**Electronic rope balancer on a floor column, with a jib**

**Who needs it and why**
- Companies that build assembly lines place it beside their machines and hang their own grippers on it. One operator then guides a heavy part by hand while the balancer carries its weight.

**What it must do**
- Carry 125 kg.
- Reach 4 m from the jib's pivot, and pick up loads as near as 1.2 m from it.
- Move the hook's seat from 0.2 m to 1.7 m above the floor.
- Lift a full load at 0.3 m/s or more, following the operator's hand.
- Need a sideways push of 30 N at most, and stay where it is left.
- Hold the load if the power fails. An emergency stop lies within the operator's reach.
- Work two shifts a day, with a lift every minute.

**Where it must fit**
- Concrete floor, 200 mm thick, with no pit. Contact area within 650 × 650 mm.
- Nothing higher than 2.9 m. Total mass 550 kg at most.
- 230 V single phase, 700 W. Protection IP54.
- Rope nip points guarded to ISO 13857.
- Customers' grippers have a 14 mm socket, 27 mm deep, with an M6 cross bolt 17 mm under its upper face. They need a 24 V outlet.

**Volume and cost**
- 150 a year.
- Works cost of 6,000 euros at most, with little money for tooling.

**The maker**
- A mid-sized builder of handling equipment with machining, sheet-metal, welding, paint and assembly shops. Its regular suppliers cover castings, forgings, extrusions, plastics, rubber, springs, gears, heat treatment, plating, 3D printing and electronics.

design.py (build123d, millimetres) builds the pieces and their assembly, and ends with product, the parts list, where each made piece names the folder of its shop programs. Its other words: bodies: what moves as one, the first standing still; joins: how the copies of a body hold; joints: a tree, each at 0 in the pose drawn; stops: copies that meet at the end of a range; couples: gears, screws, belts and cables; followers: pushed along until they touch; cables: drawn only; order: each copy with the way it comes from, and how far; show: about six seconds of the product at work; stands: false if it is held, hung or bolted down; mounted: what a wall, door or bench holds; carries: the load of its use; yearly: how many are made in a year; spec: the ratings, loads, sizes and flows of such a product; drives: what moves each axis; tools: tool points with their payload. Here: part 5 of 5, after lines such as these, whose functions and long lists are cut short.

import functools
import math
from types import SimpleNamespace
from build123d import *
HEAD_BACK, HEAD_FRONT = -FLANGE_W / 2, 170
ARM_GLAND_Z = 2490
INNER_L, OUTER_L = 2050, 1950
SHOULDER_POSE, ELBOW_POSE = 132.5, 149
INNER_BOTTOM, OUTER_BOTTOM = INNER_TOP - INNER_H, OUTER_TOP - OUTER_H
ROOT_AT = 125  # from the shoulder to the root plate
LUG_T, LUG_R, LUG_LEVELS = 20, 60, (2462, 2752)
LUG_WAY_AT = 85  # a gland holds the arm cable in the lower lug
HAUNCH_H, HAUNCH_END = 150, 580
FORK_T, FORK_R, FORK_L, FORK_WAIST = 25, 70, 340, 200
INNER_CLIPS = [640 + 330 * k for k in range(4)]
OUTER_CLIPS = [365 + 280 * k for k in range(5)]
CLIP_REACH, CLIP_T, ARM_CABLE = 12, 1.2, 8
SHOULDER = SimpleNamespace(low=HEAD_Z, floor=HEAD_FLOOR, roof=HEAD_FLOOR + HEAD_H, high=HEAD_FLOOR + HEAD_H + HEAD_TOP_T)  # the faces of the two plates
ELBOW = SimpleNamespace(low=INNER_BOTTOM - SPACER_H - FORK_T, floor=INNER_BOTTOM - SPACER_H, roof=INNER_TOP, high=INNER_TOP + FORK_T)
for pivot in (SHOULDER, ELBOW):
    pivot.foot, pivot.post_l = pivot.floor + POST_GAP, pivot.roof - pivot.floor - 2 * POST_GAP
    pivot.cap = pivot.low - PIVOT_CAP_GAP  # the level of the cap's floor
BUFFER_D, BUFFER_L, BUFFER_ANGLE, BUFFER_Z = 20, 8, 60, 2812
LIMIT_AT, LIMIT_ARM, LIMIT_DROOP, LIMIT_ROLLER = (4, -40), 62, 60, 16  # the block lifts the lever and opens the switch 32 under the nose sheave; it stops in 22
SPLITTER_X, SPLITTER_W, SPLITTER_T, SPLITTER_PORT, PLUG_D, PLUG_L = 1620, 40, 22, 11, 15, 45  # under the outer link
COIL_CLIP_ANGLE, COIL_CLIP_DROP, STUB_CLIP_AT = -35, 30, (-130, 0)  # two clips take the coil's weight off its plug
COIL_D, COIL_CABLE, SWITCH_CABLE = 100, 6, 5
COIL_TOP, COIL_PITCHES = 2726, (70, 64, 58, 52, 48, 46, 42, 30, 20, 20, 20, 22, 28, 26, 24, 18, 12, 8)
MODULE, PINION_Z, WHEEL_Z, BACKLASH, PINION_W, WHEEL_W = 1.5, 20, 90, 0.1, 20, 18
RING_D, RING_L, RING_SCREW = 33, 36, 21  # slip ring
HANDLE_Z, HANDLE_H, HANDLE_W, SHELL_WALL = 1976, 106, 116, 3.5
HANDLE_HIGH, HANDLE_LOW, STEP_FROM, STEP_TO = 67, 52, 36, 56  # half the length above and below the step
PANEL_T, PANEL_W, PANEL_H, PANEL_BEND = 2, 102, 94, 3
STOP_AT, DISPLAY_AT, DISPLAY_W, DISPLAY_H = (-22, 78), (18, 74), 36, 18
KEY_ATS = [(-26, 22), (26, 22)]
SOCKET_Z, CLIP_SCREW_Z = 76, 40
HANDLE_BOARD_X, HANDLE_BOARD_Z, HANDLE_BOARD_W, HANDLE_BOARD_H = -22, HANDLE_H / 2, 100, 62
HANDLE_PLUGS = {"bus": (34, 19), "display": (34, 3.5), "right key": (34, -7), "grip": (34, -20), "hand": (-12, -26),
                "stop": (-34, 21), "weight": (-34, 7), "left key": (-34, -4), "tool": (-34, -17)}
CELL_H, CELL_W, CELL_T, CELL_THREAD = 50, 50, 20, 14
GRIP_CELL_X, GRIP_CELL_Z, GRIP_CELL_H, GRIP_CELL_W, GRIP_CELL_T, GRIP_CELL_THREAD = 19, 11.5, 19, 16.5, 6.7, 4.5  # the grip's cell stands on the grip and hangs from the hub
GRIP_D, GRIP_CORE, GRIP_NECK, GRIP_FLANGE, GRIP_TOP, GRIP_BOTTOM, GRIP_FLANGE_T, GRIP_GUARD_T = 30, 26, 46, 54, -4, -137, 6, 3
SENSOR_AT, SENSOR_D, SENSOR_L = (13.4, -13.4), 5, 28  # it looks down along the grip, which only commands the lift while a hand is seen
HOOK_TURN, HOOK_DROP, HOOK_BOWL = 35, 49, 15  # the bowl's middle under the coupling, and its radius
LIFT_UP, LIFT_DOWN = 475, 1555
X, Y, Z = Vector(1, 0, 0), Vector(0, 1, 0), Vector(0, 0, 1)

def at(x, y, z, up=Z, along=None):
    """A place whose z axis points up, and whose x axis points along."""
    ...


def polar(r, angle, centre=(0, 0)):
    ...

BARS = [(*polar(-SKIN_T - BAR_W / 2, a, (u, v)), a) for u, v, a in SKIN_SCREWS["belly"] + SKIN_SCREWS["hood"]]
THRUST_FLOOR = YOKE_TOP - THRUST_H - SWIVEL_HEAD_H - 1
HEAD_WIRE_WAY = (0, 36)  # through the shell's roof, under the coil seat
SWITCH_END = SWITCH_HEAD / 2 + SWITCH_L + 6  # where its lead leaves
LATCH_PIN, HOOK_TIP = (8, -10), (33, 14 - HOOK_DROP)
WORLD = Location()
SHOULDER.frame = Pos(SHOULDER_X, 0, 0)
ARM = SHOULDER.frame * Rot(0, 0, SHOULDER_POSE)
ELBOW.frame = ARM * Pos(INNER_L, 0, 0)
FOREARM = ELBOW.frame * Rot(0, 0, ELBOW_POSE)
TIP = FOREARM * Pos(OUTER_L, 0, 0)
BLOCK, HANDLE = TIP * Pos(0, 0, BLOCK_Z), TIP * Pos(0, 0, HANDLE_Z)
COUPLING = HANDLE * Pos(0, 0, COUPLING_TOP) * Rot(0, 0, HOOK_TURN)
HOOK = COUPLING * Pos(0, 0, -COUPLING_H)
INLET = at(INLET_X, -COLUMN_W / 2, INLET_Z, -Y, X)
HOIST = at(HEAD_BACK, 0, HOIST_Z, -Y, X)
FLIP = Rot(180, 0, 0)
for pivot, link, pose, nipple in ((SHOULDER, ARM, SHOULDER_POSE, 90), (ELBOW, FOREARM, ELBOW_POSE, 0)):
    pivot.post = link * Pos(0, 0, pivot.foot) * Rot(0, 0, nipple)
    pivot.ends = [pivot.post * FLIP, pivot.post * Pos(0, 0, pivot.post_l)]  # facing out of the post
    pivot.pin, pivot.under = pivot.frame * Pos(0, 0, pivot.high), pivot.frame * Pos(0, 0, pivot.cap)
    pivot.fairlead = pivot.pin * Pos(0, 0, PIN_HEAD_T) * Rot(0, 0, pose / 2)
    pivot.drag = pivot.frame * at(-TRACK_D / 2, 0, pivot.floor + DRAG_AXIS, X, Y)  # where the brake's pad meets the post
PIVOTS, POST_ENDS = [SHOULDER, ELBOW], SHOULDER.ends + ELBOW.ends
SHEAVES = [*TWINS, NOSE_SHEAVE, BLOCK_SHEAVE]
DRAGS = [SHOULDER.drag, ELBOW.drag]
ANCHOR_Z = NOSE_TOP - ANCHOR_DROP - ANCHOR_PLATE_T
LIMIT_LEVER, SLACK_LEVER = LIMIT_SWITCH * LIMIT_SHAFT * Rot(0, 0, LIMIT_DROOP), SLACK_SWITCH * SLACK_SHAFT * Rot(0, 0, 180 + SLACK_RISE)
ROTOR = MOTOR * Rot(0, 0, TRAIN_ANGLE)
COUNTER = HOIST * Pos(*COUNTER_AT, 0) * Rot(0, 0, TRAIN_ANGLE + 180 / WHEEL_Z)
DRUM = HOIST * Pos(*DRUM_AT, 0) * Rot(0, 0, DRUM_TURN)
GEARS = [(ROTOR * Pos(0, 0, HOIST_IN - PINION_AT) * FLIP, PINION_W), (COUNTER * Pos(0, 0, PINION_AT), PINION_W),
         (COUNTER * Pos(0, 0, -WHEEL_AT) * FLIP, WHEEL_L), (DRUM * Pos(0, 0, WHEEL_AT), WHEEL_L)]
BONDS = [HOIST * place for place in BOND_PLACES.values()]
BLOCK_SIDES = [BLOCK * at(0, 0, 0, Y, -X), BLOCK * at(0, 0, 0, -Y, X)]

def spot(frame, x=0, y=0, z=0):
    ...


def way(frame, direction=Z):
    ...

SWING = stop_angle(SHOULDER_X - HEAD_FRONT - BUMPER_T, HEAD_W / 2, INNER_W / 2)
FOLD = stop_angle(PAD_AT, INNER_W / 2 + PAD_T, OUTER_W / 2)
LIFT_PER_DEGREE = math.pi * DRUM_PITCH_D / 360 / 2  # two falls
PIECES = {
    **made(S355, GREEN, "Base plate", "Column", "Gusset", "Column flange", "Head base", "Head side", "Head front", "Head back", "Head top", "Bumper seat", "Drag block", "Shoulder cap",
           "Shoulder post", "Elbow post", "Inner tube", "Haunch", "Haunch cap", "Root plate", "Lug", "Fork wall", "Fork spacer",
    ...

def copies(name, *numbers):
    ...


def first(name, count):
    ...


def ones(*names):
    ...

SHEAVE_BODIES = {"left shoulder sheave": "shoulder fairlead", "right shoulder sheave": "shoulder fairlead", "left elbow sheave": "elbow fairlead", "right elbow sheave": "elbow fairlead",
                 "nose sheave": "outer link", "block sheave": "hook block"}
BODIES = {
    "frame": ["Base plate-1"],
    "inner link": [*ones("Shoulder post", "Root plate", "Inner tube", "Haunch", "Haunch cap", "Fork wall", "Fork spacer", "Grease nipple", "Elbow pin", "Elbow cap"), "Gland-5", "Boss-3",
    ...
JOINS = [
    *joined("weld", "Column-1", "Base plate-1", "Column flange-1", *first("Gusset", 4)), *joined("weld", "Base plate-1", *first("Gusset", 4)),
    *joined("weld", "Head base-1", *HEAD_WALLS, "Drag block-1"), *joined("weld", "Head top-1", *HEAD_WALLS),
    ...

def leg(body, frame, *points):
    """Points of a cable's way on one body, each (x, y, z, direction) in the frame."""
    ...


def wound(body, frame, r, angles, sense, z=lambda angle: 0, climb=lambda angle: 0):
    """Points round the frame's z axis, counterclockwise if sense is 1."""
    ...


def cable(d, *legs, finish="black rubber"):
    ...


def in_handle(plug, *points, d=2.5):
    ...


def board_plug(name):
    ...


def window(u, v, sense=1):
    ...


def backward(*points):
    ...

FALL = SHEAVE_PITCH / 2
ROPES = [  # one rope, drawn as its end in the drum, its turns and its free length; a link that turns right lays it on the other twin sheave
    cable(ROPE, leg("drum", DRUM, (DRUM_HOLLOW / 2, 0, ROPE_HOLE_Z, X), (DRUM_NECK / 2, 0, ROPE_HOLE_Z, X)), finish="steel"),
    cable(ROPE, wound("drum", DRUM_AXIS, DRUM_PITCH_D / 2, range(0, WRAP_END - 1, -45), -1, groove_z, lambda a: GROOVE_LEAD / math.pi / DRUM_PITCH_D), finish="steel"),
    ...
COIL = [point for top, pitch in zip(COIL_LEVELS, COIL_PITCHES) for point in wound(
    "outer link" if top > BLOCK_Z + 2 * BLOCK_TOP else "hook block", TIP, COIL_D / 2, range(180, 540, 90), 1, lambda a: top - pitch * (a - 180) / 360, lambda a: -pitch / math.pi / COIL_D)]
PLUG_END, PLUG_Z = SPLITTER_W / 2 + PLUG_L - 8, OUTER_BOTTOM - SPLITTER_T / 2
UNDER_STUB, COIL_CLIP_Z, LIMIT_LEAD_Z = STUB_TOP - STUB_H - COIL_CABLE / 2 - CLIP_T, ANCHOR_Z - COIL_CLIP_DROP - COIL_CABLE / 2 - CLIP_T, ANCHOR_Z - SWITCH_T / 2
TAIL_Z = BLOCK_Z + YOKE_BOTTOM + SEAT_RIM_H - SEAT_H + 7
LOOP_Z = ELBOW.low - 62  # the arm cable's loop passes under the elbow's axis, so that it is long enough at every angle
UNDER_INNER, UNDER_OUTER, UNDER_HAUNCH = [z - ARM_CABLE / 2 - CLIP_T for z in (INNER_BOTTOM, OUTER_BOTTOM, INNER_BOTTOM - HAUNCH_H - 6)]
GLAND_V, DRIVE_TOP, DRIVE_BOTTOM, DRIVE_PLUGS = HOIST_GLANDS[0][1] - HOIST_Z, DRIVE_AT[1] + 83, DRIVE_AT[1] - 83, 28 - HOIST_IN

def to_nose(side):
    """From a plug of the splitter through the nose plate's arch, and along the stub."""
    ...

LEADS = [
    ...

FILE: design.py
    cable(ARM_CABLE, leg("frame", HOIST, *backward(window(1, 1), board_plug("arm")), (-112, 222, 2, (0.6, 0.3, -1)), (-50, GLAND_V, -22, X), (30, GLAND_V, -22, X)),
          leg("frame", WORLD, (HEAD_FRONT - 50, 0, ARM_GLAND_Z, X), (HEAD_FRONT + 30, 0, ARM_GLAND_Z, X), (HEAD_FRONT + 56, 26, ARM_GLAND_Z + 50, Z), (HEAD_FRONT + 52, 30, 2660, Z)),
          leg("inner link", ARM, (LUG_WAY_AT, 0, 2660, -Z), (LUG_WAY_AT, 0, LUG_LEVELS[0] + 4, -Z), (ROOT_AT - 10, 0, UNDER_HAUNCH - 8, X), (HAUNCH_END - HAUNCH_H - 10, 0, UNDER_HAUNCH, X),
              (HAUNCH_END - HAUNCH_H / 2 + 25, 0, INNER_BOTTOM - HAUNCH_H / 2, X + Z), *[(x, 0, UNDER_INNER, X) for x in INNER_CLIPS],
              (INNER_L - FORK_L + 10, 0, ELBOW.low - 12, (1, 0, -0.4)), (INNER_L - 150, -2, LOOP_Z + 4, (1, -0.1, -0.1)), (INNER_L - 44, -10, LOOP_Z, (1, 0.25, 0))),
          leg("outer link", FOREARM, (32, -44, LOOP_Z, (1, -0.8, 0.05)), (112, -86, LOOP_Z + 22, (1, -0.2, 0.5)), (228, -84, ELBOW.floor, (1, 0.45, 0.45)), (296, -34, UNDER_OUTER - 24, (1, 0.8, 0.5)),
              *[(x, 0, UNDER_OUTER, X) for x in OUTER_CLIPS], (SPLITTER_X - PLUG_END, 0, PLUG_Z, X))),
    cable(SWITCH_CABLE, to_nose(1), leg("outer link", TIP, (-66, 22, UNDER_STUB + 14, (1, 0.5, 1)), (-48, 34, ANCHOR_Z - 50, (0.3, 0.2, 1)), (-20, 45, LIMIT_LEAD_Z - 2, (1, 0.2, 0.3)),
                                        (LIMIT_AT[0], LIMIT_AT[1] + SWITCH_END, LIMIT_LEAD_Z, -Y))),
    cable(COIL_CABLE, to_nose(-1), leg("outer link", TIP, (-66, -22, UNDER_STUB + 14, (1, -0.6, 1)), (-34, -42, COIL_TOP + 18, (0.8, -0.5, 1)), (8, -51, COIL_CLIP_Z - 2, (1, 0.1, 0.2))),
          wound("outer link", TIP, COIL_D / 2, [COIL_CLIP_ANGLE], 1, lambda a: COIL_CLIP_Z),
          wound("outer link", TIP, COIL_D / 2, (20, 90), 1, lambda a: COIL_TOP + (180 - a) / 5.5, lambda a: -0.21), COIL,
          leg("hook block", TIP, *[(*polar(r, a), TAIL_Z + lift, (*polar(1, a + turn), 0)) for r, a, lift, turn in
                                   ((48, 180, 2, 90), (48, 270, -2, 90), (48, 360, -3, 90), (47, 420, -1, 100), (38, 455, 0, 118), (26, 510, 2, 108), (RING_D / 2 + 2, 600, 4, 105))])),
    in_handle("bus", (0, 13, HANDLE_H + 27, Y), (*HEAD_WIRE_WAY, HANDLE_H + 13, -Z), (*HEAD_WIRE_WAY, HANDLE_H - 18, -Z), d=4),
    in_handle("display", (HANDLE_HIGH - PANEL_T - 7, *DISPLAY_AT, -X), (14, 32, 60, -X)),
    in_handle("stop", (HANDLE_HIGH - 32, *STOP_AT, -X), (10, -32, 76, -X)),
    in_handle("left key", (HANDLE_LOW - 20, *KEY_ATS[0], -X), (6, -31, 38, (-1, 0, 1))),
    in_handle("right key", (HANDLE_LOW - 20, *KEY_ATS[1], -X), (6, 31, 36, (-1, 0, 1))),
    in_handle("weight", (-5, 1 - CELL_W / 2, HANDLE_BOARD_Z + HANDLE_PLUGS["weight"][1], -Y)),
    in_handle("grip", (GRIP_CELL_X, GRIP_CELL_W / 2, GRIP_CELL_Z + GRIP_CELL_H / 2, Y), (6, 28, 23, (-1, 0.6, 0.3))),
    in_handle("hand", (*SENSOR_AT, GRIP_TOP - GRIP_FLANGE_T + SENSOR_L, Z), (5, -15, 27, -X), d=2),
    in_handle("tool", (4, -44, SOCKET_Z - 7, -Z), (CLIP_REACH, -49, CLIP_SCREW_Z + 6, -Z), (CLIP_REACH, -49, CLIP_SCREW_Z - 6, -Z), (2, -40, 25, (-1, 0.7, 0))),
]


# ================================================================ order of assembly
def put(names, direction=None, travel=0, frame=WORLD):
    step = {"put": [names] if isinstance(names, str) else names}
    return step if direction is None else {**step, "from": way(frame, Vector(direction).normalized()), "travel": travel}


def put_round(names, frame, *moves):
    return {**put(names), "path": [way(frame, move) for move in moves]}


def group(name, *steps):
    return {"group": name, "steps": list(steps)}


def drag_steps(k):
    frame = DRAGS[k - 1]
    stack = ((f"Drag pad-{k}", 76), (f"Drag spring-{k}", 44), (f"Drag disc-{k}", 10))
    return [*[put_round(name, frame, -travel * Z, -250 * X) for name, travel in stack],
            group(f"drag cap {k}", put(f"Drag bolt-{k}"), put(f"Drag nut-{k}", Z, 40, frame), put(f"Drag cap-{k}", Z, 30, frame)), put_round(f"@drag cap {k}", frame, -5 * Z, -250 * X),
            *[put_round(f"Drag cap screw-{2 * k - n}", frame, -28 * Z, 250 * side * X) for n, side in ((1, -1), (0, 1))]]


def post_steps(k):
    """Bearings, seals and nipple go into the post of the shoulder (1) or the elbow (2) on the bench."""
    return [*[step for n in (2 * k - 1, 2 * k) for step in (put([f"Pivot bearing cup-{n}", f"Pivot bearing cone-{n}"], Z, 40, POST_ENDS[n - 1]), put(f"Pivot seal-{n}", Z, 20, POST_ENDS[n - 1]))],
            put(f"Grease nipple-{k}", -X, 20, PIVOTS[k - 1].post)]


def pin_steps(k, name):
    pivot = PIVOTS[k - 1]
    return [put(f"{name} pin-1", Z, pivot.high - pivot.cap + 10), put(copies("Pin screw", *range(4 * k - 3, 4 * k + 1)), Z, 25),
            group(f"{name} cap", put(f"{name} cap-1"), put(f"Pivot shim-{k}", Z, 50)), put(f"@{name} cap", -Z, 50), put(copies("Pivot screw", 3 * k - 2, 3 * k - 1, 3 * k), -Z, 40)]


def sheave_group(k, under, over):
    frame = SHEAVES[k - 1]
    return group(f"sheave {k}", put(f"Sheave-{k}"), put([f"Sheave bearing outer ring-{k}", f"Sheave bearing inner ring-{k}"], Z, 20, frame),
                 put(f"Sheave circlip-{k}", Z, 10, frame), put(under, -Z, 20, frame), put(over, Z, 20, frame))


def fairlead_steps(k):
    return [*[put(f"{name}-{k}", Z, 35) for name in ("Fairlead washer", "Fairlead", "Fairlead pin", "Fairlead screw")],
            *[step for n in (2 * k - 1, 2 * k) for step in (sheave_group(n, f"Twin foot-{n}", f"Twin bush-{n}"), put(f"@sheave {n}", Z, 30))],
            put(f"Twin guard-{k}", Z, 35), put(copies("Guard washer", 2 * k - 1, 2 * k), Z, 10), put(copies("Twin screw", 2 * k - 1, 2 * k), Z, 45)]


def bearing(k):
    return [f"Shaft bearing outer ring-{k}", f"Shaft bearing inner ring-{k}"]


def gear_steps(k, gear, key, washer):
    frame = GEARS[k - 1][0]
    return [put_round(key, frame, 5 * X, 30 * Z), put(gear, Z, 30, frame), put(washer, Z, 10, frame), put(f"Gear screw-{k}", Z, 20, frame)]


def bond_steps(k):
    frame = BONDS[k - 1]
    return [put(f"Bond screw-{k + 2}", Z, 15, frame), *[put(name, -Z, 15, frame) for name in (f"Bond tag-{k + 2}", f"Lock washer-{k + 23}", f"Bond nut-{k}")]]


NEAR, FAR = -Y, Y  # the hoist's sides
ORDER = [
    group("column", put("Base plate-1"), put("Column-1", Z, 50), *[put(f"Gusset-{k + 1}", (*polar(1, 45 + 90 * k), 1), 60) for k in range(4)], put("Column flange-1", Z, 50)),
    put("@column"), put(first("Anchor stud", 8), Z, 70), put(first("Anchor washer", 8), Z, 50), put(first("Anchor nut", 8), Z, 50),
    group("inlet", put("Inlet plate-1"), *[put(name, -Z, 10, INLET) for name in ("Earth tag-2", "Lock washer-26", "Inlet earth screw-1")], put(ones("Main switch", "Mains socket"), Z, 40, INLET)),
    put("@inlet", Z, 40, INLET), put(first("Inlet screw", 4), Z, 20, INLET), put("Gland-4", Z, 20),
    group("head", put("Head base-1"), put("Head back-1", Z, 30), put(first("Head side", 2), Z, 400), put("Head front-1", X, 30), put("Bumper seat-1", X, 20), put("Drag block-1", Z, 30), put("Head top-1", Z, 30)),
    put("@head", Z, 50), put(first("Head washer", 6), Z, 20), put(first("Head bolt", 6), Z, 70), put(copies("Head washer", *range(7, 13)), -Z, 30), put(first("Head nut", 6), -Z, 30),
    put([*first("Bumper", 2), "Gland-1"], X, 20), put(copies("Gland", 2, 3), -X, 20), put("Drag pin-1", Z, 15),
    group("inner link", put("Inner tube-1"), put("Haunch-1", -Z, 30), put("Haunch cap-1", X - Z, 30, ARM), put("Root plate-1", -X, 30, ARM), put(first("Lug", 2), -X, 30, ARM),
          put("Shoulder post-1", Z, 400), put("Fork spacer-1", -Z, 30), put("Fork wall-1", X, 30, ARM), put("Fork plate-1", -Z, 30), put("Drag block-2", Z, 30), put("Fork plate-2", Z, 30),
          put("Boss-3", Y, 20, ARM), put("Drag pin-2", Z, 15), *post_steps(1)),
    put("@inner link", X, 250), *pin_steps(1, "Shoulder"), *drag_steps(1), put("Gland-5", Z, 20), put("Fold pad-1", Y, 30, ARM), put("Fold pad-2", -Y, 30, ARM),
    group("hoist", put("Motor plate-1"), put(ones("Motor stator", "Motor rotor"), NEAR, 50), put(first("Motor screw", 4), NEAR, 120),
          put("Pinion key-3", X, 15, ROTOR), put(ones("Brake body", "Brake disc"), NEAR, 70), put(first("Brake screw", 3), NEAR, 60), put(ones("Encoder case", "Encoder disc"), NEAR, 30),
          put(first("Encoder screw", 2), NEAR, 30), put(ones("Servo drive", "Braking resistor"), NEAR, 60), put(copies("Lock washer", *range(11, 17)), NEAR, 60), put(first("Unit screw", 6), NEAR, 60),
          group("countershaft", put("Countershaft-1"), put(bearing(2), FAR, 45), put(bearing(1), NEAR, 45)), put("@countershaft", NEAR, 50),
          group("drum", put("Drum shaft-1"), put("Drum key-1", X, 15, DRUM), put("Drum-1", NEAR, 170), put("Drum circlip-1", NEAR, 90), put("Rope screw-1", FAR, 20),
                put(bearing(4), FAR, 20), put(bearing(3), NEAR, 45)), put("@drum", NEAR, 40),
          put(first("Cross bar", 5), NEAR, 30), group("shroud", put("Drum shroud-1"), put("Shroud insert-1", NEAR, 20), put("Shroud insert-2", FAR, 20)), put("@shroud", NEAR, 190),
          put(copies("Frame screw", *range(7, 13)), FAR, 30),
          group("board plate", put("Board plate-1"), put("Wire liner-1", FAR, 20), put([*ones("Mains filter", "Power supply", "Contactor", "Earth tag"), *first("Bond tag", 2)], FAR, 30),
                put(ones("Slack switch", "Slack lever"), FAR, 60), put(copies("Lock washer", *range(17, 24)), FAR, 60),
                put([*copies("Unit screw", 7, 8, 9, 10), "Earth screw-1", *first("Bond screw", 2), *copies("Switch screw", 3, 4)], FAR, 60),
                put(first("Supply screw", 2), NEAR, 30)),
          put("@board plate", NEAR, 160), put(first("Frame screw", 6), NEAR, 30),
          *[step for k in (1, 2) for step in (*gear_steps(k, f"Pinion-{k}", f"Pinion key-{k}", f"Gear washer-{k}"), *gear_steps(k + 2, f"Wheel-{k}", f"Wheel key-{k}", f"Wheel washer-{k}"))],
          put("Gear case-1", NEAR, 40), put(first("Case screw", 6), NEAR, 45), put("Gear case-2", FAR, 40), put(copies("Case screw", *range(7, 13)), FAR, 45),
          put(first("Board standoff", 4), NEAR, 20), put("Control board-1", NEAR, 30), put(first("Board screw", 4), NEAR, 20),
          group("belly", put("Belly-1"), *bond_steps(1), put("Outlet mat-1", Z, 30), put("Inlet mat-1", -X, 30), put("Cowl-1", -X, 30), put("Fan-1", X, 30), put(first("Fan screw", 2), X, 35)),
          put("@belly", -Z, 320), group("hood", put("Hood-1"), *bond_steps(2)), put("@hood", Z, 120), put("Visor-1", Z, 30),
          *[put(copies(name, 2 * k + 1, 2 * k + 2), (*polar(1, a), 0), 20, HOIST) for k, (_, _, a) in enumerate(BARS) for name in ("Lock washer", "Sheet screw")],
          put([*first("Long standoff", 3), *first("Short standoff", 2), "Cover gasket-1"], NEAR, 40), put([*copies("Long standoff", 4, 5, 6), *copies("Short standoff", 3, 4), "Cover gasket-2"], FAR, 40),
          group("near cover", put("Near cover-1"), put("Cover lid-1", FAR, 40)), put("@near cover", NEAR, 60), put(copies("Cover screw", 1, 2, 3, 7, 8), NEAR, 25),
          group("far cover", put("Far cover-1"), put("Cover lid-2", NEAR, 40)), put("@far cover", FAR, 60), put(copies("Cover screw", 4, 5, 6, 9, 10), FAR, 25)),
    put("@hoist", -X, 35), put_round(copies("Hoist screw", 1, 3, 5), WORLD, 40 * X, NEAR * 200), put_round(copies("Hoist screw", 2, 4, 6), WORLD, 40 * X, FAR * 200),
    group("outer link", put("Elbow post-1"), put("Outer tube-1", X, 60, FOREARM), put("Boss-1", -Y, 20, FOREARM), put("Nose plate-1", X, 30, TIP), put("Nose stub-1", X, 30, TIP),
          put("Right cheek-1", Z, 70), put("Nose back-1", Y, 90, TIP), put("Left cheek-1", Y, 30, TIP), put("Axle boss-1", Z, 70), put("Nose band-1", X, 30, TIP),
          group("lid", put("Nose lid-1"), put("Boss-2", -Z, 20)), put("@lid", Z, 30),
          *post_steps(2), put("Nose buffer-1", (*polar(1, BUFFER_ANGLE), 0), 20, TIP)),
    put("@outer link", X, 200, ARM), *pin_steps(2, "Elbow"), *drag_steps(2), *fairlead_steps(1), *fairlead_steps(2),
    sheave_group(5, "Short bush-1", "Nose bush-1"), put_round("@sheave 5", TIP, 60 * X, -200 * Z), put_round("Nose shim-1", TIP, 60 * X, -200 * Z), put("Nose axle-1", Y, 90, TIP),
    group("anchor", put("Anchor plate-1"), put("Bell mouth-1", Z, 30), put(ones("Limit switch", "Limit lever"), -Z, 45), put([*first("Switch screw", 2), "Clip standoff-1"], -Z, 40),
          put(["Rope ferrule-1", *first("Anchor spacer", 2)], Z, 30)),
    put("@anchor", -Z, 150), put(first("Anchor screw", 2), Z, 50), put([*first("Cable clip", 9), *first("Coil clip", 2), "Splitter-1"], -Z, 30), put([*first("Clip screw", 11), *first("Splitter screw", 2)], -Z, 40),
    put("Cable plug-1", -X, 20, FOREARM), put(copies("Cable plug", 2, 3), X, 20, FOREARM),
    group("hook block", put("Yoke-1"), put(ones("Thrust bearing housing washer", "Thrust bearing balls", "Thrust bearing shaft washer"), Z, 30), put("Swivel shaft-1", Z, 140),
          put("Swivel circlip-1", -Z, 110), put("Coil seat-1", -Z, 110), group("slip ring", put(ones("Slip ring stator", "Slip ring rotor")), put("Slip ring set screw-1", X, 20, TIP)),
          put("@slip ring", -Z, 110), put(first("Slip ring screw", 2), -Z, 70), put("Swivel nut-1", -Z, 50),
          group("shell", put("Shell-1"), group("hub", put("Hub-1"), put("Grip cell screw-1", Z, 80), put("Grip cell spacer-1", -Z, 70), put("Grip cell-1", -Z, 10)),
                put_round("@hub", TIP, -5 * Z, 90 * X), put(first("Hub sleeve", 4), Z, 10), put(first("Hub screw", 4), Z, 20), put("Tool socket-1", -Y, 30, TIP), put(["Panel nut M16-2", "Cable clip-10"], Y, 25, TIP),
                put("Handle clip screw-1", -Y, 20, TIP), put("Handle clip nut-1", Y, 15, TIP), put("Lead grommet-1", Z, 15)),
          put("@shell", -Z, 50), put_round("Weight cell-1", TIP, -14 * Z, -90 * X), put("Cell nut-1", -Z, 50), group("hook shaft", put("Hook shaft-1"), put("Grip pin-1", Y, 30, TIP)), put("@hook shaft", -Z, 70),
          group("grip", put("Grip core-1"), put("Grip seal-1", Z, 20), put("Grip bush-1", -Z, 35), put(["Grip bush-2", "Hand sensor-1"], Z, 45), put("Sensor nut-1", Z, 15),
                put("Grip sleeve-1", -Z, 140), put("Grip guard-1", -Z, 10)), put("@grip", -Z, 190), put("Grip screw-1", -Z, 30),
          group("hook", put("Coupling-1"), put(ones("Hook", "Hook latch"), -Z, 25), put("Hook set screw-1", Y, 20, COUPLING)),
          put("@hook", -Z, 40), put("Coupling bolt-1", -X, 55, COUPLING), put("Coupling nut-1", X, 20, COUPLING),
          put("Handle board-1", -X, 50, TIP), put(first("Handle board screw", 4), -X, 40, TIP),
          group("front panel", put("Front panel-1"), put(["Emergency stop-1", *first("Key button", 2)], X, 40, TIP), put(["Display-1", "Panel nut M16-1", *first("Panel nut M12", 2)], -X, 40, TIP)),
          group("rear panel", put("Bezel-2"), put("Rear panel-1", -X, 20, TIP), put(copies("Panel screw", 5, 6, 7, 8), -X, 40, TIP), put([*first("Long tie rod", 2), *first("Short tie rod", 2)], X, 20, TIP)),
          put("@rear panel", -X, 110, TIP), put("Bezel-1", X, 40, TIP), put("@front panel", X, 70, TIP), put(first("Panel screw", 4), X, 40, TIP),
          put("Tapped cheek-1", -Y, 30, TIP), put(copies("Yoke screw", 3, 4), -Y, 30, TIP), sheave_group(6, *first("Block bush", 2)), put("@sheave 6", Y, 50, TIP),
          put("Plain cheek-1", Y, 30, TIP), put([*first("Yoke screw", 2), "Block axle-1"], Y, 50, TIP), put("Block axle nut-1", -Y, 20, TIP),
          *[put(names, Z, 40, side) for k, side in enumerate(BLOCK_SIDES, 1) for names in (f"Block cover-{k}", copies("Block cover screw", 2 * k - 1, 2 * k))]),
    put("@hook block", -Z, 100),
]


def hinge(name, on, moves, frame, **more):
    return {"name": name, "type": "hinge", "on": on, "moves": moves, "at": spot(frame), "axis": way(frame), **more}


SHOULDER_RANGE, ELBOW_RANGE = [[round(side * most - pose, 1) for side in (-1, 1)] for most, pose in ((SWING, SHOULDER_POSE), (FOLD, ELBOW_POSE))]
LIFT_RANGE = [-LIFT_UP, LIFT_DOWN]
MOTOR_TORQUE, MOTOR_PEAK, MOTOR_RPM, GEARING, EFFICIENCY, PAYLOAD = 1.9, 5.7, 3000, WHEEL_Z / PINION_Z, 0.95, 125
HOOK_POINT = spot(HOOK, 0, 0, -HOOK_DROP - HOOK_BOWL)


def lowered(mm):
    return round(mm / LIFT_PER_DEGREE)


product = {
    "name": "Electronic rope balancer, 125 kg, on a column with a folding jib",
    "yearly": 150,
    "pieces": PIECES,
    "bodies": BODIES,
    "joins": JOINS,
    "joints": [
        hinge("shoulder", "frame", "inner link", SHOULDER.frame * Pos(0, 0, INNER_BOTTOM), range=SHOULDER_RANGE, holds_by=["Drag pad-1", "Shoulder post-1"]),
        hinge("elbow", "inner link", "outer link", ELBOW.frame * Pos(0, 0, OUTER_BOTTOM), range=ELBOW_RANGE, holds_by=["Drag pad-2", "Elbow post-1"]),
        hinge("shoulder fairlead", "frame", "shoulder fairlead", SHOULDER.fairlead),
        hinge("elbow fairlead", "inner link", "elbow fairlead", ELBOW.fairlead),
        {"name": "lift", "type": "cord", "on": "outer link", "moves": "hook block", "at": spot(TIP, FALL, 0, ANCHOR_Z), "axis": [0, 0, -1], "range": LIFT_RANGE},  # two falls
        hinge("swivel", "hook block", "handle", BLOCK * Pos(0, 0, THRUST_FLOOR)),
        hinge("ball cage", "hook block", "ball cage", BLOCK * Pos(0, 0, THRUST_FLOOR)),
        hinge("latch", "handle", "latch", HOOK * at(LATCH_PIN[0], 0, LATCH_PIN[1], Y), range=[0, 40], holds_by="hand"),  # a finger opens it, and the spring inside the bought hook shuts it
        hinge("drum", "frame", "drum", DRUM * FLIP, range=[lowered(mm) for mm in LIFT_RANGE]),
        hinge("countershaft", "frame", "countershaft", COUNTER * FLIP),
        hinge("rotor", "frame", "rotor", ROTOR * FLIP),
        hinge("limit lever", "outer link", "limit lever", LIMIT_LEVER, range=[-45, 0]),
        hinge("slack lever", "frame", "slack lever", SLACK_LEVER, range=[-30, 0], holds_by="load"),  # the taut rope holds it up
        *[hinge(name, on, name, place) for (name, on), place in zip(SHEAVE_BODIES.items(), SHEAVES)]],
    "stops": [{"joint": "shoulder", "at": SHOULDER_RANGE[1], "between": ["Inner tube-1", "Bumper-1"]}, {"joint": "shoulder", "at": SHOULDER_RANGE[0], "between": ["Inner tube-1", "Bumper-2"]},
              {"joint": "elbow", "at": ELBOW_RANGE[1], "between": ["Outer tube-1", "Fold pad-1"]}, {"joint": "elbow", "at": ELBOW_RANGE[0], "between": ["Outer tube-1", "Fold pad-2"]}],
    "couples": [{"follows": "countershaft", "drive": "drum", "ratio": -GEARING, "between": ["Pinion-2", "Wheel-2"]},
                {"follows": "rotor", "drive": "countershaft", "ratio": -GEARING, "between": ["Pinion-1", "Wheel-1"]},
                {"follows": "lift", "drive": "drum", "ratio": LIFT_PER_DEGREE, "drum": "Drum-1"},
                *[{"follows": f"{name} fairlead", "drive": name, "ratio": 0.5, "cable": True} for name in ("shoulder", "elbow")]],  # the rope turns each by about half its link's angle
    "followers": [{"joint": "limit lever", "between": ["Limit lever-1", *first("Block cover", 2)], "toward": 1}],
    "drives": [{"joint": "drum", "by": ["Motor stator-1", "Motor rotor-1"], "rated": round(MOTOR_TORQUE * GEARING ** 2 * EFFICIENCY, 1), "peak": round(MOTOR_PEAK * GEARING ** 2 * EFFICIENCY),
                "speed": round(6 * MOTOR_RPM / GEARING ** 2), "brake": True}],
    "tools": [{"on": "Hook-1", "at": HOOK_POINT, "payload_kg": PAYLOAD}],
    # 230 V, 3 A: mains socket, main switch with its breaker, 3 x 1.5 mm2 lead up the column, fused filter, then the 24 V supply and, through the contactor, the servo drive.
    # The earth wire has a screw of its own at the inlet and in the hoist, and a strap earths each of the hoist's two sheets.
    # 24 V, 2.1 A from that supply: control board (fuse 2.5 A), brake 0.85 A, fan 0.1 A, contactor 0.13 A, relays 0.1 A, and 0.3 A over the arm cable to the handle board. 5 V, 0.5 A: made on each board.
    # Motor, 3.5 A rated and 10.5 A peak: servo drive (4 A, 12 A), 4 x 1 mm2 lead; the drive limits the pull at a standstill to 1.25 of the rated load. Encoder and braking resistor: each by its own lead to the drive.
    # Stop chain: the emergency stop's two contacts, the final limit switch and a watchdog each drop both stop relays without the controller. These then stay off until a key resets them,
    # and cut safe torque off, brake and contactor. The braking resistor's thermal switch lies in the contactor's coil lead.
    # Brake: fed through both stop relays and the drive's own brake contact, which opens on any fault or loss of torque; a transistor on the control board, read back, is the fourth switch.
    # A suppressor lets it close at once. Fan: control board. Drive link: RS-485, two safe-torque-off lines, the brake contact, and the slack-rope switch's line, which bars lowering.
    # Arm cable, 8 x 0.5 mm2: 24 V, 0 V, RS-485, two stop lines and the limit switch's line; it goes on from the splitter as the coiled cable, and through the slip ring to the handle board.
    # Weight cell and grip cell: a bridge converter each on the handle board, which also has the hand sensor, the display, the keys and the gripper socket. No two sockets of a board are alike.
    "cables": ROPES + LEADS,
    "order": ORDER,
    "show": [{"move": {"shoulder": -70, "elbow": -50}, "seconds": 1.5}, {"move": {"drum": lowered(1100)}, "seconds": 1.2}, {"move": {"swivel": 120, "latch": 35}, "seconds": 0.5},
             {"move": {"latch": 0, "drum": lowered(200)}, "seconds": 1}, {"move": {"shoulder": -160, "elbow": -90, "swivel": 0}, "seconds": 1.8}, {"move": {"drum": lowered(900)}, "seconds": 1}],
    "carries": [{"on": ["Hook-1"], "newtons": round(9.81 * PAYLOAD)}],
    "stands": False,
    "mounted": ["Base plate-1", *first("Anchor stud", 8)],
    "spec": {"grams": 473000,
             "volts": 230, "watts": 700, "ip": 54},
}
